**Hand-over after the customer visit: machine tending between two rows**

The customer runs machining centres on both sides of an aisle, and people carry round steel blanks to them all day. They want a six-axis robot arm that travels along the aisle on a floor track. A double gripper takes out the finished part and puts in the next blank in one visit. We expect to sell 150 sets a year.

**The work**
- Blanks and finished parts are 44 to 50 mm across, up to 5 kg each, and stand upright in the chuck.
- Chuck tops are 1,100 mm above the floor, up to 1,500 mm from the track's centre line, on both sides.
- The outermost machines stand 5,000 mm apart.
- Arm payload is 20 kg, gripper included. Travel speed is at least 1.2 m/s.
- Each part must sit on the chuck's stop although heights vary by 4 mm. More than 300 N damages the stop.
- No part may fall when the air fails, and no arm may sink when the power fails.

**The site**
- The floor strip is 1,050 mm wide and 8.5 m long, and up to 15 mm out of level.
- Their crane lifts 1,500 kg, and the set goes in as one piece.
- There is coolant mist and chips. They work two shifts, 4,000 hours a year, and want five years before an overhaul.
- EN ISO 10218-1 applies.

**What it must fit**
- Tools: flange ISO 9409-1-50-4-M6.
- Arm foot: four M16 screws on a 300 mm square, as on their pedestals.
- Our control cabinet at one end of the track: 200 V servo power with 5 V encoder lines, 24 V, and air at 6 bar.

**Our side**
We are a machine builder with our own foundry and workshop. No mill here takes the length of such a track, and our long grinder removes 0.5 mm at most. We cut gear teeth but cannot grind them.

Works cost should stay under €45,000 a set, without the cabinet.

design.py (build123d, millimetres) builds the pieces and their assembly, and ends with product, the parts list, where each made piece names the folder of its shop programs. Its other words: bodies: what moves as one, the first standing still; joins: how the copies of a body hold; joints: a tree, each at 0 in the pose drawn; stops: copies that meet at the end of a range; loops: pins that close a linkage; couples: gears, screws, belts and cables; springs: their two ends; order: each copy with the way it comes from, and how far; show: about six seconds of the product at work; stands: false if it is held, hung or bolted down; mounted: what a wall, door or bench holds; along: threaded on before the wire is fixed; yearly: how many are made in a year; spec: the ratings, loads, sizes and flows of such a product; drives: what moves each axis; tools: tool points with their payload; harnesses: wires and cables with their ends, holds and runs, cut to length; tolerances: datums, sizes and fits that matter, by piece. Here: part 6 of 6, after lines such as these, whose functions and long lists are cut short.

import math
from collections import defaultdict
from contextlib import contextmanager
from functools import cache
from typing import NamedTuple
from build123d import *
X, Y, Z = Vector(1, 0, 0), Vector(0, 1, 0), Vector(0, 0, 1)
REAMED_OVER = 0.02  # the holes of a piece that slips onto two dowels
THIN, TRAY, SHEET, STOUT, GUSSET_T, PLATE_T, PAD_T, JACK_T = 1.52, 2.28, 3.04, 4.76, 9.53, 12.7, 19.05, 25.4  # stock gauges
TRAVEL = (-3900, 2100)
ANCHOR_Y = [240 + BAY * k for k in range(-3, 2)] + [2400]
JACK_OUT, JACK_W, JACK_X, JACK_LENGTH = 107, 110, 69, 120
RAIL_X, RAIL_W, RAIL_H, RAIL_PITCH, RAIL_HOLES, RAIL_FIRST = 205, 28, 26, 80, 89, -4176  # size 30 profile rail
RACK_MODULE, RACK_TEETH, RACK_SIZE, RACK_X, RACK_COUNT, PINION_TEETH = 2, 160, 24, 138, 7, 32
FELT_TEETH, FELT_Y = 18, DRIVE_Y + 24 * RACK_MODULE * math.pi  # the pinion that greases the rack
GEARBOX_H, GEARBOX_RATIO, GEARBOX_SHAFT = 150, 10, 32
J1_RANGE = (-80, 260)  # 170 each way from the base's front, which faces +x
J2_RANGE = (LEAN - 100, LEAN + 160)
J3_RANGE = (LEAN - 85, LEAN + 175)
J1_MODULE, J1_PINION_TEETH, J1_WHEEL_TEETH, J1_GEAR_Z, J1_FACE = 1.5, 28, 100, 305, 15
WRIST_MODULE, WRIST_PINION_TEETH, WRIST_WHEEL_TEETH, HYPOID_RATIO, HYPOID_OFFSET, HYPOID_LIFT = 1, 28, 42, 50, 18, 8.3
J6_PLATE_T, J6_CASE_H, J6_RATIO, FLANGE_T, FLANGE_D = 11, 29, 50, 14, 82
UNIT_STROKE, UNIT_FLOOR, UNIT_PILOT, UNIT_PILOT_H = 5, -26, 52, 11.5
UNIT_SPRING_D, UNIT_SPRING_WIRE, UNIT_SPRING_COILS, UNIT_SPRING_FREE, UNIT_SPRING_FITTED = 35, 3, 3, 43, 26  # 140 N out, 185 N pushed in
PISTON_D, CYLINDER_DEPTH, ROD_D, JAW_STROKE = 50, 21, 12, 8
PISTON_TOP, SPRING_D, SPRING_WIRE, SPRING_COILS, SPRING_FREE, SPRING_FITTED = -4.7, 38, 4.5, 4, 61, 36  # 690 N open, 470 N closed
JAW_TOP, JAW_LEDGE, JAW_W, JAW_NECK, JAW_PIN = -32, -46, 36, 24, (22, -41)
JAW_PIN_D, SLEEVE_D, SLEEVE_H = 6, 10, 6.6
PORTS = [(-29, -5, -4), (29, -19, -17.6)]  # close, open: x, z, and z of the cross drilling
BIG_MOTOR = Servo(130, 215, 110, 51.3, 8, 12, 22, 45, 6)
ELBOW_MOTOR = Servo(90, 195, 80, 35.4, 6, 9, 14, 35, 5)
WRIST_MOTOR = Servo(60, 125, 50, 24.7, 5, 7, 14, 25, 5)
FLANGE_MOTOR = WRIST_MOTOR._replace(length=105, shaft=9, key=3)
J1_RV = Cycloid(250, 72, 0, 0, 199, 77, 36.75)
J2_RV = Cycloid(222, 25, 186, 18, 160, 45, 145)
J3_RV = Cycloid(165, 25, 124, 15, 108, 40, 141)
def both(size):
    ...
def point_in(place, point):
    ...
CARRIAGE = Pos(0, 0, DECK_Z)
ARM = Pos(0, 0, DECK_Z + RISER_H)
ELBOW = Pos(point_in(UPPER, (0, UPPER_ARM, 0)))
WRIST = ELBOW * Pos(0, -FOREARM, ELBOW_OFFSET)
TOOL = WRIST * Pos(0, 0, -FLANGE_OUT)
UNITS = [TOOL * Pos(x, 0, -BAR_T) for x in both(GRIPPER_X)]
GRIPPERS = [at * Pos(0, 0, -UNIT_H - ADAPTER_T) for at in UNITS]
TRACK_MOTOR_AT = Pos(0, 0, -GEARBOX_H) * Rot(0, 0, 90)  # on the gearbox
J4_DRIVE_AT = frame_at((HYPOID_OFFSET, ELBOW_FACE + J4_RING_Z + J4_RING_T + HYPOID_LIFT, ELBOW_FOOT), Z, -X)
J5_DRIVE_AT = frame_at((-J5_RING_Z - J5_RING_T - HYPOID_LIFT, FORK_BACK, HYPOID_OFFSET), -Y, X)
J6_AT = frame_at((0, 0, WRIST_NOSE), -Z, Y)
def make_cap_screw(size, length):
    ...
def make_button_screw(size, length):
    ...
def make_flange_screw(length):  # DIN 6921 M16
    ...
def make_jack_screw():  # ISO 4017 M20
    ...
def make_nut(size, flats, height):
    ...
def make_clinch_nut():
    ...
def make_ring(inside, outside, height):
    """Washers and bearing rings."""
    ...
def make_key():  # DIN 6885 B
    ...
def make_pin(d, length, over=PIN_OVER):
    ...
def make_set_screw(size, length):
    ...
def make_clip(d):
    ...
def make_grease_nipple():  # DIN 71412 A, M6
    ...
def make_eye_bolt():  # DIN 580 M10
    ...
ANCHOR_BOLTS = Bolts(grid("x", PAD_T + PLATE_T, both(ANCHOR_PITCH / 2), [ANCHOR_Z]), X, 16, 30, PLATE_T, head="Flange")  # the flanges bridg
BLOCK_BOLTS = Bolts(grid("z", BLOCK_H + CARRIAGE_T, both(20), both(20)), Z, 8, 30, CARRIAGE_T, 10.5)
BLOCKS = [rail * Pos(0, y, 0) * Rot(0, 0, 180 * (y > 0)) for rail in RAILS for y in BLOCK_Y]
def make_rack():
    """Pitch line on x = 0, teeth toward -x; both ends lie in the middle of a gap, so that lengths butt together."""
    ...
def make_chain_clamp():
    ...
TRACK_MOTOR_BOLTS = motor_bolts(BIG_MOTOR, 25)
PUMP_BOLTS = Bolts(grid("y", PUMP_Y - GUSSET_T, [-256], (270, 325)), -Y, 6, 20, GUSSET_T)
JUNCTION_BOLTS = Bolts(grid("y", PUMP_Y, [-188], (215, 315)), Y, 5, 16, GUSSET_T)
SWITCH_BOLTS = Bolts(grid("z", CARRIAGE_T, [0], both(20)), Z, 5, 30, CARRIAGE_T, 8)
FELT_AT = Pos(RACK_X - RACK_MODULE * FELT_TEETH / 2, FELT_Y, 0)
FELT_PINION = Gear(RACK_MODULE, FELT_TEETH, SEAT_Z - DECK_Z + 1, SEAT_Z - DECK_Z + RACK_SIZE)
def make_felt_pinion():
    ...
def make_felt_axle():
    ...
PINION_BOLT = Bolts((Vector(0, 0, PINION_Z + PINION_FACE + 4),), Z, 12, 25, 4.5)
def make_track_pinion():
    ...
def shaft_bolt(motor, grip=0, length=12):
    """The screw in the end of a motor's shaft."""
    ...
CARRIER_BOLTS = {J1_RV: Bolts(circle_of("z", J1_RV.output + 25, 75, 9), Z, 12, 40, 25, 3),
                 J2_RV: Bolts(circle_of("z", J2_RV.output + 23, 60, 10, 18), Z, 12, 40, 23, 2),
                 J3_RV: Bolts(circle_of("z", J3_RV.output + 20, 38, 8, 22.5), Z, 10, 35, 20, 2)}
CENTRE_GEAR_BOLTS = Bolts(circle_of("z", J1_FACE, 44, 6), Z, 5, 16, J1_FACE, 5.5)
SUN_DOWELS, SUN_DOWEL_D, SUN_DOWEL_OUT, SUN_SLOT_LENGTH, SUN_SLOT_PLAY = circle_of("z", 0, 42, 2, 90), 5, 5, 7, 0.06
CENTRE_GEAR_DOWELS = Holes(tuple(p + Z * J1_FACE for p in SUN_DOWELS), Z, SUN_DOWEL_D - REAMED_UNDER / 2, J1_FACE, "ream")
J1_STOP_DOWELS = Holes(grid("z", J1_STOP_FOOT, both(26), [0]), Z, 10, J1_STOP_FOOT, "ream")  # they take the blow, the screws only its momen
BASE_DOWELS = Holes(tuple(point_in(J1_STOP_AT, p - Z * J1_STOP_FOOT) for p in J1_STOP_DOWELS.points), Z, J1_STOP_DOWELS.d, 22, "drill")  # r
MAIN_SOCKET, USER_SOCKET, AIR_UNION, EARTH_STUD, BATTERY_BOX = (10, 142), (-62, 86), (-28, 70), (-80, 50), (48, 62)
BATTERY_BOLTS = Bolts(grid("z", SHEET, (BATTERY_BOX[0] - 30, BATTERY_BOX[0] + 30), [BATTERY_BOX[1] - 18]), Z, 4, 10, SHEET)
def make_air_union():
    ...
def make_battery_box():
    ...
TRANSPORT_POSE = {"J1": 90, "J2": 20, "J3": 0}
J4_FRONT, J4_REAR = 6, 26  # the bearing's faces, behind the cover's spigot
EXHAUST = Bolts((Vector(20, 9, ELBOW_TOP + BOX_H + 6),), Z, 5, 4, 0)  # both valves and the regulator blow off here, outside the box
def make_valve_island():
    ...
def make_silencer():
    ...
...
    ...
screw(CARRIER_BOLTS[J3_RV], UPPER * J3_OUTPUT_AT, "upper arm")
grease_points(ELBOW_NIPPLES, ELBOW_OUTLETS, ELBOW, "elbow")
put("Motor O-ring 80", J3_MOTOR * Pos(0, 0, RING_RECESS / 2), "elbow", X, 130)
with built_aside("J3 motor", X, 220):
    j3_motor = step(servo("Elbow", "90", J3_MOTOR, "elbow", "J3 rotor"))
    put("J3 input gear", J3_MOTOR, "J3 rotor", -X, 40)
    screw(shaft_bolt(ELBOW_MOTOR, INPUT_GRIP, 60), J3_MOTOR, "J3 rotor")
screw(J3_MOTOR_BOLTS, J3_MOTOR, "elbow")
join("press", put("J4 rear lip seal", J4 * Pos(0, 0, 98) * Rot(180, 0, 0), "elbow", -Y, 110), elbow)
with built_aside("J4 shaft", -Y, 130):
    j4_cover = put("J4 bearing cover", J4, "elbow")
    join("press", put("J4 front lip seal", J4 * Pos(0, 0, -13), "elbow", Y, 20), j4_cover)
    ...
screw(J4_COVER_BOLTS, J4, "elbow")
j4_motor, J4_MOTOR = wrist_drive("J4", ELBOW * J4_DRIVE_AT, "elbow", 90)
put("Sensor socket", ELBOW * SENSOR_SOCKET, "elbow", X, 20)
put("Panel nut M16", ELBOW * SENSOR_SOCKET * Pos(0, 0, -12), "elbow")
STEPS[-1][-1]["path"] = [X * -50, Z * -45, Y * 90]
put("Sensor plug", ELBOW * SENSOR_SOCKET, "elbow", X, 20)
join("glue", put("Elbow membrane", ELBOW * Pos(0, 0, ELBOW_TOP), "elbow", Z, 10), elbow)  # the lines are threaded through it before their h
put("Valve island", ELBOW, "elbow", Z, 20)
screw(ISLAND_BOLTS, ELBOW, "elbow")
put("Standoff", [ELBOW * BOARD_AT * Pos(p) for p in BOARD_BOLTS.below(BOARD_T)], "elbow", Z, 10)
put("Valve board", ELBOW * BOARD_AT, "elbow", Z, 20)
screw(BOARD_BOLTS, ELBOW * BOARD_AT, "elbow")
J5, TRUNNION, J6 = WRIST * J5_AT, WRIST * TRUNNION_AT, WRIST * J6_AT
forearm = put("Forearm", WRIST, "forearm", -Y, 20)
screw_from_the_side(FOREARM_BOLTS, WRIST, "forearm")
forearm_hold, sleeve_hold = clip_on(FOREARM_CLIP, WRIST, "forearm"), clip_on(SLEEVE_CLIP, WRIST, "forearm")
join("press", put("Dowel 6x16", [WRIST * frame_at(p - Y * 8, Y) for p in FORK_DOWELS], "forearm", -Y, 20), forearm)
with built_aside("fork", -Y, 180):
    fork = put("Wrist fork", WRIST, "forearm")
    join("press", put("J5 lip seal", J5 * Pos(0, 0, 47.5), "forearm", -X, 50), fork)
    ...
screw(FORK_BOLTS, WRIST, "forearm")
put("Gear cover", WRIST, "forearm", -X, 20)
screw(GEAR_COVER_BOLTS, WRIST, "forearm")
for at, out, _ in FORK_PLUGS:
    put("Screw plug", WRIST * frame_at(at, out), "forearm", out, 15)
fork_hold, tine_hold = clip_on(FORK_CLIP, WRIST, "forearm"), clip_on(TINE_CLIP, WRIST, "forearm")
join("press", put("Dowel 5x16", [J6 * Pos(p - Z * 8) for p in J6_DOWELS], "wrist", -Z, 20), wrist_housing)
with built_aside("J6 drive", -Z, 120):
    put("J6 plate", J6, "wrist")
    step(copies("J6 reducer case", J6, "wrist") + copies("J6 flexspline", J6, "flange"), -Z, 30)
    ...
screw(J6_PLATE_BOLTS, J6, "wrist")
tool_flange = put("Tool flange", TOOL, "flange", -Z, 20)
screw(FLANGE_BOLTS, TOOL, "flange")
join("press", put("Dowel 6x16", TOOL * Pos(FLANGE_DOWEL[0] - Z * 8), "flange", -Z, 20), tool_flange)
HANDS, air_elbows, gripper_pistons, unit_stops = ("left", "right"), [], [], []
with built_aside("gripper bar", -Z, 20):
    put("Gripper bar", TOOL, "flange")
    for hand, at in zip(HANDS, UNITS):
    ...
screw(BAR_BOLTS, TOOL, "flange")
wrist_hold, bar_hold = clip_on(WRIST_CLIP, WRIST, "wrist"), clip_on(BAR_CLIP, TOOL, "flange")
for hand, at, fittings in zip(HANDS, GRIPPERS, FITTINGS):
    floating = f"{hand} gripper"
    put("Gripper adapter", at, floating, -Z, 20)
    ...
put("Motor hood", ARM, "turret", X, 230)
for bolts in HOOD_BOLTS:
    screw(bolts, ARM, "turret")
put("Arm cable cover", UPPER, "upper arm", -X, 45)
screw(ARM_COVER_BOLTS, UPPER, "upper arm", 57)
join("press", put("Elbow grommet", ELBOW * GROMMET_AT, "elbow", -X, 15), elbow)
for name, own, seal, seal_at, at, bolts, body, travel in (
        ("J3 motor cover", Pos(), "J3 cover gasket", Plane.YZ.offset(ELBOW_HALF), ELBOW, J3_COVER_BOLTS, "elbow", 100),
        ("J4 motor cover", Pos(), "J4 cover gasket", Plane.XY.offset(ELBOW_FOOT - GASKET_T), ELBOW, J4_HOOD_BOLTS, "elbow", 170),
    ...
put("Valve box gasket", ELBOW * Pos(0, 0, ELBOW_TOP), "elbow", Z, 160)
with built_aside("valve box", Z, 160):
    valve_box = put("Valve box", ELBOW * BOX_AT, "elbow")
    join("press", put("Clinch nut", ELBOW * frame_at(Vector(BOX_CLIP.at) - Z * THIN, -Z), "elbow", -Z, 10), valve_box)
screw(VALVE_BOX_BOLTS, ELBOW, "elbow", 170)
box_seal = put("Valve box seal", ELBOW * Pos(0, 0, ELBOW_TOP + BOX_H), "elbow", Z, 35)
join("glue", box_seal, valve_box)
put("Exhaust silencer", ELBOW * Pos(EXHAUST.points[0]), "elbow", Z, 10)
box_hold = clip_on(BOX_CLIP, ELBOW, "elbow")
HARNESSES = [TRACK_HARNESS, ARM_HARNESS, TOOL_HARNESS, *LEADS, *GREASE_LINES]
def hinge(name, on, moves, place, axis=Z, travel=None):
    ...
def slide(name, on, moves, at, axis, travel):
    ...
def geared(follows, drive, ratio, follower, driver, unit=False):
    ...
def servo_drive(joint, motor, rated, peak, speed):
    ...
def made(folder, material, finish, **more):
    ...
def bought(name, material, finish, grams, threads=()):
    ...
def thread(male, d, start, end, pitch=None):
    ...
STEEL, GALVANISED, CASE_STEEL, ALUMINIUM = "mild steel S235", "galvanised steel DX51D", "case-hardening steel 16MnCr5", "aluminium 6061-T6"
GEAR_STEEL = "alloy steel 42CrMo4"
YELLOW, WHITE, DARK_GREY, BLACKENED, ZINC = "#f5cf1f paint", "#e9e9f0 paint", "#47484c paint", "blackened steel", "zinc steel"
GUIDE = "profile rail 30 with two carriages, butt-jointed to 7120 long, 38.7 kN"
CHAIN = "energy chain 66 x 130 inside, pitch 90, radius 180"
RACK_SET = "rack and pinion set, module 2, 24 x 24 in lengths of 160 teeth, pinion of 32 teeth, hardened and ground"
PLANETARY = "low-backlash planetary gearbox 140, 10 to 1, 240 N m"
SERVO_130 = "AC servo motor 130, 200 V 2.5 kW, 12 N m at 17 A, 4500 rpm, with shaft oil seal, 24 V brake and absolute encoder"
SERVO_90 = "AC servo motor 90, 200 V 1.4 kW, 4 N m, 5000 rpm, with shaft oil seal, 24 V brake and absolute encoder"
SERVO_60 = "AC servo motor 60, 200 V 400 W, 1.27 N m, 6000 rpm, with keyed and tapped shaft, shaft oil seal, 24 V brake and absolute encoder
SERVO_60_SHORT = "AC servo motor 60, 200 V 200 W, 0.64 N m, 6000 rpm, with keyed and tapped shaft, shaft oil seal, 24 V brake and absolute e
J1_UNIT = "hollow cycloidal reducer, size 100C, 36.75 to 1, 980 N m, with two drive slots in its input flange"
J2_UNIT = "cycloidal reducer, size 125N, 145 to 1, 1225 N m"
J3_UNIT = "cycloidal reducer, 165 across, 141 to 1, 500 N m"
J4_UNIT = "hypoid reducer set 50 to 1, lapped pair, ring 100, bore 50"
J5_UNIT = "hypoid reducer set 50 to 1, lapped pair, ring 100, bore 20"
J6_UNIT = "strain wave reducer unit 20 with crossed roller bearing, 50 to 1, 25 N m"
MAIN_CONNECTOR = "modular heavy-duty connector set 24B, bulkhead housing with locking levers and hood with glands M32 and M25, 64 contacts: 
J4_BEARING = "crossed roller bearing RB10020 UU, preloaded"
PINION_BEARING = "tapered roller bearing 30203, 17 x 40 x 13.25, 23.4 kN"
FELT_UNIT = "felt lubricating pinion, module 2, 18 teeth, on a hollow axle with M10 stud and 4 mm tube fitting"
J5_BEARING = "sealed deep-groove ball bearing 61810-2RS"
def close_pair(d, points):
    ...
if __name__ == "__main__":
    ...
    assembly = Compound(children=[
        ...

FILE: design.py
        *[at * make_air_union() for at in PLACES["Air union"]],  # Air union
        *[at * make_nut(20, 24, 4) for at in PLACES["Panel nut M20"]],  # Panel nut M20
        *[at * make_nut(16, 19, 4) for at in PLACES["Panel nut M16"]],  # Panel nut M16
        *[at * make_battery_box() for at in PLACES["Battery box"]],  # Battery box
        *[at * make_valve_island() for at in PLACES["Valve island"]],  # Valve island
        *[at * make_silencer() for at in PLACES["Exhaust silencer"]],  # Exhaust silencer
        *[at * make_air_elbow() for at in PLACES["Air elbow"]],  # Air elbow
        *[at * make_jaw_sensor() for at in PLACES["Jaw sensor"]],  # Jaw sensor
        *[at * make_standoff() for at in PLACES["Standoff"]],  # Standoff
        *[at * make_grease_nipple() for at in PLACES["Grease nipple"]],  # Grease nipple
        *[at * make_eye_bolt() for at in PLACES["Eye bolt"]],  # Eye bolt
        *[at * make_ring(13, 44, 4) for at in PLACES["Pinion washer"]],  # Pinion washer
        *[at * make_ring(6.4, 28, 2) for at in PLACES["J1 pinion washer"]],  # J1 pinion washer
        *[at * make_ring(5.3, 20, END_WASHER_T) for at in PLACES["Motor pinion washer"]],  # Motor pinion washer
        *[at * make_ring(50.1, 56, J5_SHIM) for at in PLACES["J5 shim"]],  # J5 shim
        *[at * make_clinch_nut() for at in PLACES["Clinch nut"]],  # Clinch nut
        *[at * make_ring(6.1, 11.8, 1.6) for at in PLACES["Earth lock washer"]],  # Earth lock washer
        *[at * make_jack_screw() for at in PLACES["Jack screw"]],  # Jack screw
        *[at * make_nut(20, 30, 18) for at in PLACES["Jack nut"]],  # Jack nut
        *[at * make_nut(4, 7, 3.2) for at in PLACES["Nut M4"]],  # Nut M4
        *[at * make_nut(5, 8, 4.7) for at in PLACES["Nut M5"]],  # Nut M5
        *[at * make_nut(6, 10, 5.2) for at in PLACES["Nut M6"]],  # Nut M6
        *[at * make_nut(10, 16, 5) for at in PLACES["Pinion nut"]],  # Pinion nut
        *[at * make_pin(6, 16) for at in PLACES["Dowel 6x16"]],  # Dowel 6x16
        *[at * make_pin(5, 16) for at in PLACES["Dowel 5x16"]],  # Dowel 5x16
        *[at * make_pin(6, 32) for at in PLACES["Dowel 6x32"]],  # Dowel 6x32
        *[at * make_pin(8, 32) for at in PLACES["Dowel 8x32"]],  # Dowel 8x32
        *[at * make_pin(10, 40) for at in PLACES["Dowel 10x40"]],  # Dowel 10x40
        *[at * make_pin(JAW_PIN_D, 32) for at in PLACES["Jaw pin"]],  # Jaw pin
        *[at * make_ring(6.4, SLEEVE_D, SLEEVE_H) for at in PLACES["Centring sleeve"]],  # Centring sleeve
        *[at * make_set_screw(6, 6) for at in PLACES["Outlet plug"]],  # Outlet plug
        *[at * make_set_screw(8, 8) for at in PLACES["Screw plug"]],  # Screw plug
        *[at * make_set_screw(12, 12) for at in PLACES["Drain plug"]],  # Drain plug
        *[at * make_set_screw(4, 4) for at in PLACES["Port plug"]],  # Port plug
        *[at * make_set_screw(2, GRUB_LENGTH) for at in PLACES["Sensor grub screw"]],  # Sensor grub screw
        *[at * make_key() for at in PLACES["Pinion key"]],  # Pinion key
        *[at * make_sensor_socket() for at in PLACES["Sensor socket"]],  # Sensor socket
        *[at * make_sensor_plug() for at in PLACES["Sensor plug"]],  # Sensor plug
        *[at * make_rack() for at in PLACES["Rack"]],  # Rack
        *[at * make_track_pinion() for at in PLACES["Track pinion"]],  # Track pinion
        *[at * make_felt_pinion() for at in PLACES["Felt pinion"]],  # Felt pinion
        *[at * make_felt_axle() for at in PLACES["Felt pinion axle"]],  # Felt pinion axle
        *[at * make_chain_clamp() for at in PLACES["Chain clamp"]],  # Chain clamp
        *[at * make_ring(10.5, 20, 2) for at in PLACES["Washer M10"]],  # Washer M10
        *[at * make_flange_screw(ANCHOR_BOLTS.length) for at in PLACES["Flange screw M16x30"]],  # Flange screw M16x30
        *[at * make_ring(26.1, 46, 3) for at in PLACES["Piston magnet"]],  # Piston magnet
        *[at * make_button_screw(4, 8) for at in PLACES["Button screw M4x8"]],  # Button screw M4x8
        *[at * make_button_screw(4, 10) for at in PLACES["Button screw M4x10"]],  # Button screw M4x10
        *[at * make_button_screw(5, 10) for at in PLACES["Button screw M5x10"]],  # Button screw M5x10
        *[at * make_button_screw(5, 12) for at in PLACES["Button screw M5x12"]],  # Button screw M5x12
        *[at * make_button_screw(5, 16) for at in PLACES["Button screw M5x16"]],  # Button screw M5x16
        *[at * make_clip(4) for at in PLACES["Cable clip 4"]],  # Cable clip 4
        *[at * make_clip(6) for at in PLACES["Cable clip 6"]],  # Cable clip 6
        *[at * make_clip(7) for at in PLACES["Cable clip 7"]],  # Cable clip 7
        *[at * make_clip(8) for at in PLACES["Cable clip 8"]],  # Cable clip 8
        *[at * make_clip(16) for at in PLACES["Cable clip 16"]],  # Cable clip 16
        *[at * make_clip(22) for at in PLACES["Cable clip 22"]],  # Cable clip 22
        *[at * make_clip(26) for at in PLACES["Cable clip 26"]],  # Cable clip 26
        *[at * make_tie_mount() for at in PLACES["Tie mount"]],  # Tie mount
        *[at * make_cap_screw(3, 6) for at in PLACES["Cap screw M3x6"]],  # Cap screw M3x6
        *[at * make_cap_screw(4, 10) for at in PLACES["Cap screw M4x10"]],  # Cap screw M4x10
        *[at * make_cap_screw(4, 12) for at in PLACES["Cap screw M4x12"]],  # Cap screw M4x12
        *[at * make_cap_screw(4, 16) for at in PLACES["Cap screw M4x16"]],  # Cap screw M4x16
        *[at * make_cap_screw(4, 20) for at in PLACES["Cap screw M4x20"]],  # Cap screw M4x20
        *[at * make_cap_screw(4, 25) for at in PLACES["Cap screw M4x25"]],  # Cap screw M4x25
        *[at * make_cap_screw(4, 30) for at in PLACES["Cap screw M4x30"]],  # Cap screw M4x30
        *[at * make_cap_screw(5, 10) for at in PLACES["Cap screw M5x10"]],  # Cap screw M5x10
        *[at * make_cap_screw(5, 12) for at in PLACES["Cap screw M5x12"]],  # Cap screw M5x12
        *[at * make_cap_screw(5, 16) for at in PLACES["Cap screw M5x16"]],  # Cap screw M5x16
        *[at * make_cap_screw(5, 20) for at in PLACES["Cap screw M5x20"]],  # Cap screw M5x20
        *[at * make_cap_screw(5, 30) for at in PLACES["Cap screw M5x30"]],  # Cap screw M5x30
        *[at * make_cap_screw(5, 45) for at in PLACES["Cap screw M5x45"]],  # Cap screw M5x45
        *[at * make_cap_screw(5, 55) for at in PLACES["Cap screw M5x55"]],  # Cap screw M5x55
        *[at * make_cap_screw(5, 60) for at in PLACES["Cap screw M5x60"]],  # Cap screw M5x60
        *[at * make_cap_screw(5, 70) for at in PLACES["Cap screw M5x70"]],  # Cap screw M5x70
        *[at * make_cap_screw(6, 12) for at in PLACES["Cap screw M6x12"]],  # Cap screw M6x12
        *[at * make_cap_screw(6, 16) for at in PLACES["Cap screw M6x16"]],  # Cap screw M6x16
        *[at * make_cap_screw(6, 20) for at in PLACES["Cap screw M6x20"]],  # Cap screw M6x20
        *[at * make_cap_screw(6, 25) for at in PLACES["Cap screw M6x25"]],  # Cap screw M6x25
        *[at * make_cap_screw(6, 30) for at in PLACES["Cap screw M6x30"]],  # Cap screw M6x30
        *[at * make_cap_screw(6, 45) for at in PLACES["Cap screw M6x45"]],  # Cap screw M6x45
        *[at * make_cap_screw(6, 60) for at in PLACES["Cap screw M6x60"]],  # Cap screw M6x60
        *[at * make_cap_screw(8, 12) for at in PLACES["Cap screw M8x12"]],  # Cap screw M8x12
        *[at * make_cap_screw(8, 20) for at in PLACES["Cap screw M8x20"]],  # Cap screw M8x20
        *[at * make_cap_screw(8, 25) for at in PLACES["Cap screw M8x25"]],  # Cap screw M8x25
        *[at * make_cap_screw(8, 30) for at in PLACES["Cap screw M8x30"]],  # Cap screw M8x30
        *[at * make_cap_screw(8, 60) for at in PLACES["Cap screw M8x60"]],  # Cap screw M8x60
        *[at * make_cap_screw(10, 25) for at in PLACES["Cap screw M10x25"]],  # Cap screw M10x25
        *[at * make_cap_screw(10, 30) for at in PLACES["Cap screw M10x30"]],  # Cap screw M10x30
        *[at * make_cap_screw(10, 35) for at in PLACES["Cap screw M10x35"]],  # Cap screw M10x35
        *[at * make_cap_screw(12, 25) for at in PLACES["Cap screw M12x25"]],  # Cap screw M12x25
        *[at * make_cap_screw(12, 40) for at in PLACES["Cap screw M12x40"]],  # Cap screw M12x40
        *[at * make_cap_screw(12, 45) for at in PLACES["Cap screw M12x45"]],  # Cap screw M12x45
        *[at * make_cap_screw(12, 55) for at in PLACES["Cap screw M12x55"]],  # Cap screw M12x55
        *[at * make_cap_screw(16, 45) for at in PLACES["Cap screw M16x45"]],  # Cap screw M16x45
        *[at * make_cap_screw(16, 60) for at in PLACES["Cap screw M16x60"]],  # Cap screw M16x60
    ])

product = {
    "name": "Six-axis arm on a floor track",
    "yearly": 150,
    "pieces": {
        "Short chain side beam": made("short_chain_side_beam", STEEL, WHITE),
        "Short chain side rail strip": made("short_chain_side_rail_strip", STEEL, WHITE),
        "Long chain side beam": made("long_chain_side_beam", STEEL, WHITE),
        "Long chain side rail strip": made("long_chain_side_rail_strip", STEEL, WHITE),
        "Short rack side beam": made("short_rack_side_beam", STEEL, WHITE),
        "Short rack side rail strip": made("short_rack_side_rail_strip", STEEL, WHITE),
        "Long rack side beam": made("long_rack_side_beam", STEEL, WHITE),
        "Long rack side rail strip": made("long_rack_side_rail_strip", STEEL, WHITE),
        "Jack pad": made("jack_pad", STEEL, WHITE, threads=[{**thread(False, 20, 0, JACK_T), "from": [JACK_X, 0, 0], "to": [JACK_X, 0, JACK_T]}]),
        "Cross member": made("cross_member", STEEL, WHITE),
        "Packing": made("packing", STEEL, WHITE),
        "Beam cap": made("beam_cap", STEEL, WHITE),
        "Jack gusset": made("jack_gusset", STEEL, WHITE),
        "Anchor pad": made("anchor_pad", STEEL, WHITE),
        "Anchor foot": made("anchor_foot", STEEL, WHITE),
        "Anchor upright": made("anchor_upright", STEEL, WHITE),
        "Anchor rib": made("anchor_rib", STEEL, WHITE),
        "Lifting lug": made("lifting_lug", STEEL, YELLOW),
        "Stop block": made("stop_block", STEEL, WHITE),
        "Striker": made("striker", STEEL, BLACKENED),
        "Riser plate": made("riser_plate", STEEL, WHITE),
        "Riser wall": made("riser_wall", STEEL, WHITE),
        "Switch flag": made("switch_flag", STEEL, BLACKENED),
        "Carriage plate": made("carriage_plate", STEEL, BLACKENED),
        "Drive plate": made("drive_plate", STEEL, BLACKENED),
        "Trough bracket": made("trough_bracket", GALVANISED, ZINC),
        "Trough": made("trough", GALVANISED, ZINC),
        "Tow arm": made("tow_arm", GALVANISED, ZINC),
        "Cable bridge": made("cable_bridge", GALVANISED, ZINC),
        "Pinion guard": made("pinion_guard", GALVANISED, ZINC),
        "Long trough cover": made("long_trough_cover", GALVANISED, ZINC),
        "Short trough cover": made("short_trough_cover", GALVANISED, ZINC),
        "Tow post": made("tow_post", STEEL, ZINC),
        "Pump bracket": made("pump_bracket", STEEL, ZINC),
        "J1 pinion": made("j1_pinion", GEAR_STEEL, "steel"),
        "Spur wheel": made("spur_wheel", GEAR_STEEL, "steel"),
        "Motor pinion": made("motor_pinion", GEAR_STEEL, "steel"),
        "J1 centre gear": made("j1_centre_gear", GEAR_STEEL, "steel"),
        "Base": made("base", "cast iron", DARK_GREY),
        "J1 stop": made("j1_stop", "structural steel S355", BLACKENED),
        "J2 crush tube": made("j2_crush_tube", "aluminium 6063-T6", "aluminium"),
        "J3 crush tube": made("j3_crush_tube", "aluminium 6063-T6", "aluminium"),
        "Connector panel": made("connector_panel", STEEL, DARK_GREY),
        "Turret": made("turret", "cast iron", YELLOW),
        "Upper arm": made("upper_arm", "ductile iron", YELLOW),
        "Cable pipe": made("cable_pipe", "steel C45", "steel"),
        "Pipe liner": made("pipe_liner", "acetal (POM)", "black plastic"),
        "J4 hub": made("j4_hub", "steel C45", "steel"),
        "J5 shaft": made("j5_shaft", "steel C45", "steel"),
        "J5 trunnion": made("j5_trunnion", "steel C45", "steel"),
        "Inner spacer": made("inner_spacer", "steel C45", "steel"),
        "J4 shaft": made("j4_shaft", "steel C45", BLACKENED),
        "Tool flange": made("tool_flange", "steel C45", BLACKENED),
        "Elbow housing": made("elbow_housing", "aluminium A356", YELLOW),
        "Forearm": made("forearm", "aluminium A356", YELLOW),
        "Wrist fork": made("wrist_fork", "aluminium A356", YELLOW),
        "Wrist housing": made("wrist_housing", "aluminium A356", YELLOW),
        "J4 bearing cover": made("j4_bearing_cover", ALUMINIUM, YELLOW),
        "Gear cover": made("gear_cover", ALUMINIUM, YELLOW),
        "Motor hood": made("motor_hood", "PC-ABS V0", YELLOW),
        "J3 motor cover": made("j3_motor_cover", "PC-ABS V0", YELLOW),
        "J4 motor cover": made("j4_motor_cover", "PC-ABS V0", YELLOW),
        "Tine cover": made("tine_cover", ALUMINIUM, YELLOW),
        "Arm cable cover": made("arm_cable_cover", "PC-ABS V0", YELLOW),
        "Elbow lid": made("elbow_lid", "aluminium 5052-H32", YELLOW),
        "Forearm hatch": made("forearm_hatch", "aluminium 5052-H32", YELLOW),
        "Valve box": made("valve_box", "steel DC01", "#cfcac8 paint"),
        "Valve board": made("valve_board", "FR4", "green plastic"),
        "Drive housing": made("drive_housing", ALUMINIUM, "aluminium"),
        "Motor plate": made("motor_plate", ALUMINIUM, "aluminium"),
        "Gripper bar": made("gripper_bar", ALUMINIUM, "aluminium"),
        "Compliance cap": made("compliance_cap", ALUMINIUM, "aluminium"),
        "Compliance housing": made("compliance_housing", ALUMINIUM, "aluminium"),
        "Compliance flange": made("compliance_flange", ALUMINIUM, "aluminium"),
        "Compliance spring": made("compliance_spring", "spring steel", BLACKENED),
        "Gripper adapter": made("gripper_adapter", ALUMINIUM, "aluminium"),
        "Finger": made("finger", ALUMINIUM, "anodised aluminium"),
        "J6 plate": made("j6_plate", ALUMINIUM, "black anodised aluminium"),
        "Gripper housing": made("gripper_housing", "aluminium 7075-T6", "dark grey anodised aluminium"),
        "Piston": made("piston", "stainless steel 303", "stainless steel"),
        "Wedge": made("wedge", CASE_STEEL, "steel"),
        "Jaw": made("jaw", "alloy steel 42CrMo4", "steel"),
        "Sensor holder": made("sensor_holder", ALUMINIUM, "black anodised aluminium"),
        "Gripper spring": made("gripper_spring", "spring steel", BLACKENED),
        "J3 cover gasket": made("j3_cover_gasket", "foam", "black rubber"),
        "J4 cover gasket": made("j4_cover_gasket", "foam", "black rubber"),
        "Lid gasket": made("lid_gasket", "foam", "black rubber"),
        "Hatch gasket": made("hatch_gasket", "foam", "black rubber"),
        "Tine gasket": made("tine_gasket", "foam", "black rubber"),
        "Tine end gasket": made("tine_end_gasket", "foam", "black rubber"),
        "Elbow membrane": made("elbow_membrane", "rubber NBR", "black rubber"),
        "Valve box seal": made("valve_box_seal", "rubber NBR", "black rubber"),
        "Valve box gasket": made("valve_box_gasket", "foam", "black rubber"),
        "Rail": bought(GUIDE, "bearing steel", "ground steel", 31800),
        "Runner block": bought(GUIDE, "bearing steel", "ground steel", 880, BLOCK_BOLTS.threads()),
        "Buffer": bought("cellular polyurethane buffer 100 x 100 on a steel base, M12 stud, 1300 J", "rubber", "black rubber", 700, [thread(True, 12, 0, -20)]),
        "J1 stop pin": bought("case-hardened dowel pin ISO 8734 B, 25 m6 x 80", "steel", "ground steel", 305),
        "Bumper": bought("push-on polyurethane cap for a 22 mm tube, 90 Shore A", "rubber", "#d9ae2c plastic", 3),
        "Chain fixed end": bought(CHAIN, "PA6-GF30", "black plastic", 350),
        "Chain link": bought(CHAIN, "PA6-GF30", "black plastic", 260),
        "Divided chain link": bought(CHAIN, "PA6-GF30", "black plastic", 285),
        "Chain lower heel": bought(CHAIN, "PA6-GF30", "black plastic", 170),
        "Chain upper heel": bought(CHAIN, "PA6-GF30", "black plastic", 375),
        "Chain tow end": bought(CHAIN, "PA6-GF30", "black plastic", 325),
        "Limit switch": bought("inductive overtravel switch, 5 mm range, two break outputs, 24 V PNP", "PBT-GF30", "black plastic", 110, SWITCH_BOLTS.threads()),
        "Junction box": bought("junction box IP65 with three M12 sockets", "aluminium A380", "grey paint", 620, JUNCTION_BOLTS.threads()),
        "Grease pump": bought("electric piston grease pump 24 V 19 W, 40 bar, with 700 ml cartridge and five-way progressive distributor", "PP", "white plastic", 2100, PUMP_BOLTS.threads()),
        "Track gearbox": bought(PLANETARY, "steel", "aluminium", 7200, TRACK_MOTOR_BOLTS.moved(TRACK_MOTOR_AT).threads()),
        "Track gearbox output": bought(PLANETARY, "steel", "steel", 3900, PINION_BOLT.threads()),
        "Track gearbox input": bought(PLANETARY, "steel", "steel", 480),
        "Turret motor": bought(SERVO_130, "steel", "black paint", 8300),
        "Shoulder motor": bought(SERVO_130, "steel", "black paint", 8300),
        "Encoder 130": bought(SERVO_130, "PBT-GF30", "red plastic", 300),
        "Rotor 130": bought(SERVO_130, "steel", "steel", 3200, shaft_bolt(BIG_MOTOR).threads()),

        "Elbow motor": bought(SERVO_90, "steel", "black paint", 3700),
        "Encoder 90": bought(SERVO_90, "PBT-GF30", "red plastic", 150),
        "Rotor 90": bought(SERVO_90, "steel", "steel", 1400, shaft_bolt(ELBOW_MOTOR).threads()),
        "Wrist motor": bought(SERVO_60, "steel", "black paint", 1250),
        "Encoder 60": bought(SERVO_60, "PBT-GF30", "red plastic", 70),
        "Rotor 60": bought(SERVO_60, "steel", "steel", 330, shaft_bolt(WRIST_MOTOR).threads()),
        "Motor oil seal": bought(SERVO_60, "rubber FKM", "black rubber", 3),
        "Flange motor oil seal": bought(SERVO_60_SHORT, "rubber FKM", "black rubber", 2.5),
        "Flange motor": bought(SERVO_60_SHORT, "steel", "black paint", 950),
        "Encoder 60 short": bought(SERVO_60_SHORT, "PBT-GF30", "red plastic", 70),
        "Rotor 60 short": bought(SERVO_60_SHORT, "steel", "steel", 230, shaft_bolt(FLANGE_MOTOR).threads()),
        "J1 reducer case": bought(J1_UNIT, "steel", "blackened steel", 7300),
        "J1 reducer carrier": bought(J1_UNIT, "steel", "blackened steel", 11200, CARRIER_BOLTS[J1_RV].threads()),
        "J2 reducer case": bought(J2_UNIT, "steel", "blackened steel", 5600),
        "J2 reducer carrier": bought(J2_UNIT, "steel", "blackened steel", 8000, CARRIER_BOLTS[J2_RV].threads()),
        "J3 reducer case": bought(J3_UNIT, "steel", "blackened steel", 2800),
        "J3 reducer carrier": bought(J3_UNIT, "steel", "blackened steel", 3300, CARRIER_BOLTS[J3_RV].threads()),
        "J1 sun sleeve": bought(J1_UNIT, "steel", "steel", 1400, CENTRE_GEAR_BOLTS.threads()),
        "J2 input gear": bought(J2_UNIT, "steel", "steel", 290),
        "J3 input gear": bought(J3_UNIT, "steel", "steel", 220),
        "J4 ring gear": bought(J4_UNIT, "steel", "ground steel", 520),
        "J4 hypoid pinion": bought(J4_UNIT, "steel", "ground steel", 175, [thread(True, 10, -20, -28.5)]),
        "J5 ring gear": bought(J5_UNIT, "steel", "ground steel", 380),
        "J5 hypoid pinion": bought(J5_UNIT, "steel", "ground steel", 175, [thread(True, 10, -20, -28.5)]),
        "J6 reducer case": bought(J6_UNIT, "steel", "blackened steel", 520),
        "J6 flexspline": bought(J6_UNIT, "steel", "steel", 380, J6_OUTPUT_BOLTS.threads()),
        "J6 wave generator": bought(J6_UNIT, "steel", "steel", 100),
        "J4 bearing outer ring": bought(J4_BEARING, "bearing steel", "ground steel", 850),
        "J4 bearing inner ring": bought(J4_BEARING, "bearing steel", "ground steel", 600),
        "J5 bearing outer ring": bought(J5_BEARING, "bearing steel", "ground steel", 28),
        "J5 bearing inner ring": bought(J5_BEARING, "bearing steel", "ground steel", 24),
        "Pinion bearing outer ring": bought(PINION_BEARING, "bearing steel", "ground steel", 29),
        "Pinion bearing inner ring": bought(PINION_BEARING, "bearing steel", "ground steel", 50),
        "J1 lip seal": bought("low-friction grease seal VC 60-80-8", "rubber NBR", "black rubber", 22),
        "J4 rear lip seal": bought("low-friction grease seal VC 50-72-8", "rubber NBR", "black rubber", 20),
        "J4 front lip seal": bought("low-friction grease seal VC 110-130-12", "rubber NBR", "black rubber", 55),
        "J5 lip seal": bought("low-friction grease seal VC 50-62-5", "rubber NBR", "black rubber", 7),
        "Rod seal": bought("pneumatic rod seal 12 x 18 x 3", "rubber NBR", "black rubber", 0.5),
        "Elbow grommet": bought("split sealing grommet for a 40 mm hole and a 26 mm conduit", "rubber NBR", "black rubber", 12),
        "Pipe boot": bought("conical cable boot, 56 mm cuff, 24 mm neck", "rubber NBR", "black rubber", 12),
        "Boot clamp": bought("stepless low-profile hose clamp 59 x 7", "stainless steel 304", "stainless steel", 6),
        "Vent": bought("screw-in membrane vent M6, IP67", "PA6", "black plastic", 0.7, [thread(True, 6, 0, -10)]),
        "J2 reducer O-ring": {"bought": "ORING 186x2"},
        "J3 reducer O-ring": {"bought": "ORING 124x2"},
        "Drive O-ring": {"bought": "ORING 46x2"},
        "J4 cover O-ring": {"bought": "ORING 150x2"},
        "Motor O-ring 110": {"bought": "ORING 110x2"},
        "Motor O-ring 80": {"bought": "ORING 80x2"},
        "Motor O-ring 50": {"bought": "ORING 50x1.5"},
        "Piston O-ring": {"bought": "ORING 47.5x1.5"},
        "Cap O-ring": {"bought": "ORING 50.5x1.5"},
        "Compliance O-ring": {"bought": "ORING 62x1.5"},
        "Guide pin": bought("hardened and ground guide shaft, 10 f7 x 36, chamfered ends, 60 HRC", "bearing steel", "ground steel", 22),
        "Guide bush": bought("PTFE-lined wrapped plain bush ISO 3547, 10 x 12 x 20", "steel", "zinc steel", 5),
        "Main socket": bought(MAIN_CONNECTOR, "aluminium A380", "#8b9092 paint", 330),
        "Main plug": bought(MAIN_CONNECTOR, "aluminium A380", "#8b9092 paint", 450),
        "User socket": bought("M23 panel socket, 12 contacts", "brass", "nickel", 55, [thread(True, 20, 0, 12, 1.5), thread(True, 23, -6, -18, 1)]),
        "User plug": bought("M23 cable plug, 12 contacts", "brass", "nickel", 110, [thread(False, 23, -7, -18, 1)]),
        "Air union": bought("push-in reducing bulkhead union, 8 to 6 mm tube, M16 x 1.5", "brass", "nickel", 35, [thread(True, 16, 0, 18, 1.5)]),
        "Panel nut M20": bought("panel nut M20 x 1.5", "brass", "nickel", 6, [thread(False, 20, 0, 4, 1.5)]),
        "Panel nut M16": bought("panel nut M16 x 1.5", "brass", "nickel", 4, [thread(False, 16, 0, 4, 1.5)]),
        "Battery box": bought("encoder battery box with lid, 0.5 A fuse and four alkaline AA cells, 6 V", "ABS", "black plastic", 190, BATTERY_BOLTS.moved(Pos(-BATTERY_BOX[0], -BATTERY_BOX[1])).threads()),
        "Valve island": bought("valve island with regulator, inlet check valve, common blow-off port and two spring-return 5/2 solenoid valves, 24 V 1 W", "aluminium", "black plastic", 620, EXHAUST.threads()),
        "Exhaust silencer": bought("porous plastic exhaust silencer M5", "HDPE", "white plastic", 1, [thread(True, 5, 0, -4)]),
        "Air elbow": bought("long miniature one-touch elbow, M5 for 6 mm tube", "PBT-GF30", "black plastic", 5, [thread(True, 5, 0, -4)]),
        "Jaw sensor": bought("magnetic sensor for a 4 mm C-slot, 24 V PNP, with lead", "PA6", "black plastic", 1,
                             [{**thread(False, 2, 0, 0, 0.4), "from": [0, 0, GRUB_Z], "to": [0, SENSOR_AXIS + 2, GRUB_Z]}]),
        "Standoff": bought("hexagon standoff M3 x 10, male and female", "brass", "nickel", 2, [thread(False, 3, 0, -7), thread(True, 3, -10, -16)]),
        "Grease nipple": bought("grease nipple DIN 71412 A, M6", "steel", "zinc steel", 3, [thread(True, 6, 0, -5.5)]),
        "Eye bolt": bought("eye bolt DIN 580 M10", "steel", "zinc steel", 110, [thread(True, 10, 0, -17)]),
        "Pinion washer": bought("washer DIN 440 R, 13 x 44 x 4", "steel", "zinc steel", 43),
        "J1 pinion washer": bought("shaft end washer 6.4 x 28 x 2", "steel", "zinc steel", 9),
        "Motor pinion washer": bought("shaft end washer 5.3 x 20 x 1.5", "steel", "zinc steel", 3.4),
        "J5 shim": bought("laminated shim ring 50 x 56 x 0.8, peeled to fit", "steel", "steel", 2),
        "Clinch nut": {"bought": "CLINCH M5"},
        "Earth lock washer": bought("spring lock washer M6, DIN 127 B, 6.1 x 11.8 x 1.6", "spring steel", "zinc steel", 0.9),
        "Jack screw": {"bought": "ISO4017 M20x120", "finish": BLACKENED},
        "Jack nut": {"bought": "ISO4032 M20", "finish": BLACKENED},
        "Nut M4": {"bought": "ISO4032 M4"},
        "Nut M5": {"bought": "ISO4032 M5"},
        "Nut M6": {"bought": "ISO4032 M6"},
        "Pinion nut": {"bought": "ISO4035 M10"},
        "Dowel 6x16": {"bought": "ISO2338 6x16"},
        "Dowel 5x16": {"bought": "ISO2338 5x16"},
        "Dowel 6x32": {"bought": "ISO2338 6x32"},
        "Dowel 8x32": {"bought": "ISO2338 8x32"},
        "Dowel 10x40": {"bought": "ISO2338 10x40"},
        "Jaw pin": bought("hardened dowel pin ISO 8734 A, 6 m6 x 32, 60 HRC", "bearing steel", "ground steel", 7),
        "Centring sleeve": bought("centring sleeve 10 h6 x 6.6 for M6", "steel", "ground steel", 2.4),
        "Outlet plug": {"bought": "ISO4026 M6x6"},
        "Screw plug": {"bought": "ISO4026 M8x8"},
        "Drain plug": {"bought": "ISO4026 M12x12"},
        "Port plug": {"bought": "ISO4026 M4x4"},
        "Sensor grub screw": {"bought": "ISO4026 M2x4"},
        "Pinion key": bought("key DIN 6885 B 4 x 4 x 8", "steel C45", "steel", 1.3),
        "Sensor socket": bought("M12 panel socket, 12 contacts, M16 x 1.5", "brass", "nickel", 24, [thread(True, 16, 0, -14, 1.5), thread(True, 12, 5, 14, 1)]),
        "Sensor plug": bought("M12 cable plug, 12 contacts", "PA6", "black plastic", 26, [thread(False, 12, 6, 14, 1)]),
        "Rack": bought(RACK_SET, "steel C45", "blackened steel", 4060),
        "Track pinion": bought(RACK_SET, "case-hardening steel 16MnCr5", "ground steel", 455),
        "Felt pinion": bought(FELT_UNIT, "felt", "grey felt", 10),
        "Felt pinion axle": bought(FELT_UNIT, "steel", "zinc steel", 100, [thread(True, 10, -3, 9)]),
        "Chain clamp": bought(CHAIN, "PA6-GF30", "black plastic", 60),
        "Washer M10": {"bought": "ISO7089 M10"},
        "Flange screw M16x30": bought("hex flange bolt M16 x 30, class 8.8, black, DIN 6921", "steel", BLACKENED, 98, [thread(True, 16, 0, -ANCHOR_BOLTS.length)]),
        "Piston magnet": bought("bonded NdFeB ring magnet 26.1 x 46 x 3, magnetised along its axis", "steel", "blackened steel", 20),
        "Button screw M4x8": {"bought": "ISO7380 M4x8", "finish": BLACKENED},
        "Button screw M4x10": {"bought": "ISO7380 M4x10", "finish": BLACKENED},
        "Button screw M5x10": {"bought": "ISO7380 M5x10", "finish": BLACKENED},
        "Button screw M5x12": {"bought": "ISO7380 M5x12", "finish": BLACKENED},
        "Button screw M5x16": {"bought": "ISO7380 M5x16", "finish": BLACKENED},
        "Cable clip 4": bought("P-clip 4 mm, rubber lined, M5", "steel", "zinc steel", 5),
        "Cable clip 6": bought("P-clip 6 mm, rubber lined, M5", "steel", "zinc steel", 7),
        "Cable clip 7": bought("P-clip 7 mm, rubber lined, M5", "steel", "zinc steel", 7),
        "Cable clip 8": bought("P-clip 8 mm, rubber lined, M5", "steel", "zinc steel", 8),
        "Cable clip 16": bought("P-clip 16 mm, rubber lined, M5", "steel", "zinc steel", 13),
        "Cable clip 22": bought("P-clip 22 mm, rubber lined, M5", "steel", "zinc steel", 16),
        "Cable clip 26": bought("P-clip 26 mm, rubber lined, M5", "steel", "zinc steel", 19),
        "Tie mount": bought("screw-on cable tie mount, M4", "PA6", "black plastic", 0.5),
        "Cap screw M3x6": {"bought": "ISO4762 M3x6", "finish": BLACKENED},
        "Cap screw M4x10": {"bought": "ISO4762 M4x10", "finish": BLACKENED},
        "Cap screw M4x12": {"bought": "ISO4762 M4x12", "finish": BLACKENED},
        "Cap screw M4x16": {"bought": "ISO4762 M4x16", "finish": BLACKENED},
        "Cap screw M4x20": {"bought": "ISO4762 M4x20", "finish": BLACKENED},
        "Cap screw M4x25": {"bought": "ISO4762 M4x25", "finish": BLACKENED},
        "Cap screw M4x30": {"bought": "ISO4762 M4x30", "finish": BLACKENED},
        "Cap screw M5x10": {"bought": "ISO4762 M5x10", "finish": BLACKENED},
        "Cap screw M5x12": {"bought": "ISO4762 M5x12", "finish": BLACKENED},
        "Cap screw M5x16": {"bought": "ISO4762 M5x16", "finish": BLACKENED},
        "Cap screw M5x20": {"bought": "ISO4762 M5x20", "finish": BLACKENED},
        "Cap screw M5x30": {"bought": "ISO4762 M5x30", "finish": BLACKENED},
        "Cap screw M5x45": {"bought": "ISO4762 M5x45", "finish": BLACKENED},
        "Cap screw M5x55": {"bought": "ISO4762 M5x55", "finish": BLACKENED},
        "Cap screw M5x60": {"bought": "ISO4762 M5x60", "finish": BLACKENED},
        "Cap screw M5x70": {"bought": "ISO4762 M5x70", "finish": BLACKENED},
        "Cap screw M6x12": {"bought": "ISO4762 M6x12", "finish": BLACKENED},
        "Cap screw M6x16": {"bought": "ISO4762 M6x16", "finish": BLACKENED},
        "Cap screw M6x20": {"bought": "ISO4762 M6x20", "finish": BLACKENED},
        "Cap screw M6x25": {"bought": "ISO4762 M6x25", "finish": BLACKENED},
        "Cap screw M6x30": {"bought": "ISO4762 M6x30", "finish": BLACKENED},
        "Cap screw M6x45": {"bought": "ISO4762 M6x45", "finish": BLACKENED},
        "Cap screw M6x60": {"bought": "ISO4762 M6x60", "finish": BLACKENED},
        "Cap screw M8x12": {"bought": "ISO4762 M8x12", "finish": BLACKENED},
        "Cap screw M8x20": {"bought": "ISO4762 M8x20", "finish": BLACKENED},
        "Cap screw M8x25": {"bought": "ISO4762 M8x25", "finish": BLACKENED},
        "Cap screw M8x30": {"bought": "ISO4762 M8x30", "finish": BLACKENED},
        "Cap screw M8x60": {"bought": "ISO4762 M8x60", "finish": BLACKENED},
        "Cap screw M10x25": {"bought": "ISO4762 M10x25", "finish": BLACKENED},
        "Cap screw M10x30": {"bought": "ISO4762 M10x30", "finish": BLACKENED},
        "Cap screw M10x35": {"bought": "ISO4762 M10x35", "finish": BLACKENED},
        "Cap screw M12x25": {"bought": "ISO4762 M12x25", "finish": BLACKENED},
        "Cap screw M12x40": {"bought": "ISO4762 M12x40", "finish": BLACKENED},
        "Cap screw M12x45": {"bought": "ISO4762 M12x45", "finish": BLACKENED},
        "Cap screw M12x55": {"bought": "ISO4762 M12x55", "finish": BLACKENED},
        "Cap screw M16x45": {"bought": "ISO4762 M16x45", "finish": BLACKENED},
        "Cap screw M16x60": {"bought": "ISO4762 M16x60", "finish": BLACKENED},
    },
    "bodies": BODIES,
    "joins": JOINS,
    "joints": [
        slide("track", "frame", "carriage", BLOCKS[0].position + Z * RAIL_H, Y, TRAVEL),
        hinge("J1", "carriage", "turret", ARM, Z, J1_RANGE),
        hinge("J2", "turret", "upper arm", J2_REDUCER, -Z, J2_RANGE),
        hinge("J3", "upper arm", "elbow", J3_REDUCER, Z, J3_RANGE),
        hinge("J4", "elbow", "forearm", J4 * Pos(0, 0, (J4_FRONT + J4_REAR) / 2), Z, both(200)),
        hinge("J5", "forearm", "wrist", J5, Z, (-50, 230)),  # 140 each way from straight
        hinge("J6", "wrist", "flange", J6 * Pos(0, 0, 30), Z, both(450)),
        hinge("track pinion", "carriage", "track pinion", GEARBOX),
        hinge("track rotor", "carriage", "track rotor", TRACK_MOTOR),
        hinge("felt pinion", "carriage", "felt pinion", CARRIAGE * FELT_AT * Pos(0, 0, FELT_PINION.end - 10), -Z),
        hinge("J1 centre gear", "turret", "J1 centre gear", J1_REDUCER, -Z),
        hinge("J1 rotor", "turret", "J1 rotor", J1_MOTOR, -Z),
        hinge("J2 rotor", "turret", "J2 rotor", J2_MOTOR, -Z),
        hinge("J3 rotor", "elbow", "J3 rotor", J3_MOTOR),
        hinge("J4 pinion", "elbow", "J4 pinion", ELBOW * J4_DRIVE_AT),
        hinge("J4 rotor", "elbow", "J4 rotor", J4_MOTOR),
        hinge("J5 pinion", "forearm", "J5 pinion", WRIST * J5_DRIVE_AT),
        hinge("J5 rotor", "forearm", "J5 rotor", J5_MOTOR),
        hinge("J6 rotor", "wrist", "J6 rotor", J6),
        *(slide(f"{hand} compliance", "flange", f"{hand} gripper", point_in(at, GUIDE_PINS[0] + Z * UNIT_FLOOR), Z, (0, UNIT_STROKE)) for hand, at in zip(HANDS, UNITS)),
        *(slide(f"{hand} grip", f"{hand} gripper", f"{hand} piston", at.position - Z * 8, -Z, (0, JAW_STROKE)) for hand, at in zip(HANDS, GRIPPERS)),
        *(slide(f"{hand} jaw {number}", f"{hand} gripper", f"{hand} jaw {number}", point_in(at, (side * 45, 0, JAW_PIN[1])), X * -side, (0, JAW_STROKE))
          for hand, at in zip(HANDS, GRIPPERS) for number, side in ((1, 1), (2, -1))),
    ],
    "stops": [{"joint": "track", "at": at, "between": [f"Striker-{k}", f"Buffer-{k}"]} for k, at in enumerate(TRAVEL, 1)] + unit_stops,
    "springs": [
        *({"copy": f"Gripper spring-{k}", "from": [f"{hand} gripper", point_in(at, (0, 0, PISTON_TOP + SPRING_FITTED))], "to": [f"{hand} piston", point_in(at, (0, 0, PISTON_TOP))]}
          for k, (hand, at) in enumerate(zip(HANDS, GRIPPERS), 1)),
        *({"copy": f"Compliance spring-{k}", "from": ["flange", point_in(at, (0, 0, UNIT_SPRING_Z + UNIT_SPRING_FITTED))], "to": [f"{hand} gripper", point_in(at, (0, 0, UNIT_SPRING_Z))]}
          for k, (hand, at) in enumerate(zip(HANDS, UNITS), 1))],
    "loops": [{"between": [f"{hand} piston", f"{hand} jaw {number}"], "type": "slot", "at": point_in(at, (side * JAW_PIN[0], 0, JAW_PIN[1])), "axis": Y, "along": Vector(-side, 0, 1).normalized()}
              for hand, at in zip(HANDS, GRIPPERS) for number, side in ((1, 1), (2, -1))],
    "couples": [
        geared("track pinion", "track", 360 / (PINION_TEETH * RACK_MODULE * math.pi), "Track pinion-1", "Rack-5", True),
        geared("track rotor", "track pinion", GEARBOX_RATIO, "Track gearbox input-1", "Track gearbox output-1", True),
        geared("felt pinion", "track", 360 / (FELT_TEETH * RACK_MODULE * math.pi), "Felt pinion-1", "Rack-5"),
        geared("J1 centre gear", "J1", J1_RV.ratio, "J1 sun sleeve-1", "J1 reducer carrier-1", True),
        geared("J1 rotor", "J1 centre gear", -J1_WHEEL_TEETH / J1_PINION_TEETH, "J1 pinion-1", "J1 centre gear-1"),
        geared("J2 rotor", "J2", J2_RV.ratio, "J2 input gear-1", "J2 reducer carrier-1", True),
        geared("J3 rotor", "J3", -J3_RV.ratio, "J3 input gear-1", "J3 reducer carrier-1", True),
        geared("J4 pinion", "J4", HYPOID_RATIO, "J4 hypoid pinion-1", "J4 ring gear-1", True),
        geared("J4 rotor", "J4 pinion", -WRIST_WHEEL_TEETH / WRIST_PINION_TEETH, "Motor pinion-1", "Spur wheel-1"),
        geared("J5 pinion", "J5", HYPOID_RATIO, "J5 hypoid pinion-1", "J5 ring gear-1", True),
        geared("J5 rotor", "J5 pinion", -WRIST_WHEEL_TEETH / WRIST_PINION_TEETH, "Motor pinion-2", "Spur wheel-2"),
        geared("J6 rotor", "J6", -J6_RATIO, "J6 wave generator-1", "J6 flexspline-1", True),
    ],
    "drives": [
        servo_drive("track", track_motor, 3400, 7000, 1340),
        servo_drive("J1", j1_motor, 980, 2450, 195),
        servo_drive("J2", j2_motor, 1225, 3060, 175),
        servo_drive("J3", j3_motor, 475, 1250, 180),  # 4 N m x 141 at 85 %
        servo_drive("J4", j4_motor, 65, 100, 360),  # 1.27 N m x 75 at 70 %; the amplifiers cap both wrist peaks at what the hypoid teeth bear
        servo_drive("J5", j5_motor, 65, 100, 360),
        servo_drive("J6", j6_motor, 24, 56, 550),
        *({"joint": f"{hand} grip", "by": [f"Gripper housing-{k}", gripper_pistons[k - 1]], "rated": 1050, "peak": 1100, "speed": 80} for k, hand in enumerate(HANDS, 1)),
    ],
    "tools": [{"on": "Tool flange-1", "at": TOOL.position, "payload_kg": 20}],  # the 9 kg double gripper is part of it
    "transport_pose": TRANSPORT_POSE,

    "tolerances": {
        "Wrist housing": close_pair(5, [point_in(J6_AT, p) + Z * 4 for p in J6_DOWELS]), "J6 plate": close_pair(5 + REAMED_OVER, [p + Z * 4 for p in J6_DOWELS]),
        "Gripper housing": close_pair(5, [p - Z * 4 for p in HOUSING_DOWELS]), "Gripper adapter": close_pair(5 + REAMED_OVER, [p + Z * 4 for p in HOUSING_DOWELS]),
        "Drive housing": close_pair(5, [p + Z * 4 for p in DRIVE_DOWELS]), "Motor plate": close_pair(5 + REAMED_OVER, [p - Z * 4 for p in DRIVE_DOWELS]),
        "Base": close_pair(10, [p - Z * 4 for p in BASE_DOWELS.points]), "J1 stop": close_pair(10 + REAMED_OVER, [p - Z * 4 for p in J1_STOP_DOWELS.points]),
        "J1 centre gear": close_pair(CENTRE_GEAR_DOWELS.d, [p + Z * 4 for p in SUN_DOWELS]),
        "Compliance housing": close_pair(BUSH_D, [p + Z * (UNIT_ROOF + 4) for p in GUIDE_PINS]),
        "Compliance flange": close_pair(GUIDE_SEAT_D, [p + Z * (UNIT_FLANGE_TOP - 4) for p in GUIDE_PINS]),
        "together": [["J5 shaft", "Wrist housing"]]},
    "harnesses": HARNESSES,
    "order": STEPS[0],
    "show": [
        {"move": {"track": -1200, "J1": 90, "J2": 30, "J3": 25}, "seconds": 1.4},
        {"move": {"J2": 85, "J3": 75, "J5": 10}, "seconds": 1},
        {"move": {"left grip": JAW_STROKE, "right grip": JAW_STROKE}, "seconds": 0.4},
        {"move": {"J2": 55, "J3": 60, "J4": 90, "J5": 45, "J6": -180}, "seconds": 1.1},
        {"move": {"left grip": 0, "right grip": 0}, "seconds": 0.4},
        {"move": {"track": 0, "J1": 0, "J2": 0, "J3": 0, "J4": 0, "J5": 0, "J6": 0}, "seconds": 1.7},
    ],
    "stands": False,
    "mounted": [f"Anchor foot-{k + 1}" for k in range(2 * len(ANCHOR_Y))],
    "spec": {
        "grams": 1350000,
        "mates": [["Tool flange-1", "PCD 50"], ["Base-1", "holes 300"]],
        "flows": [{"of": "air", "bar": 6, "in": point_in(fitting, (0, 0, 2)), "out": point_in(at, (math.copysign(18, x), 0, z + 1)), "bore": 2}
                  for at, fittings in zip(GRIPPERS, FITTINGS) for fitting, (x, _, z) in zip(fittings, PORTS)],
    },
}
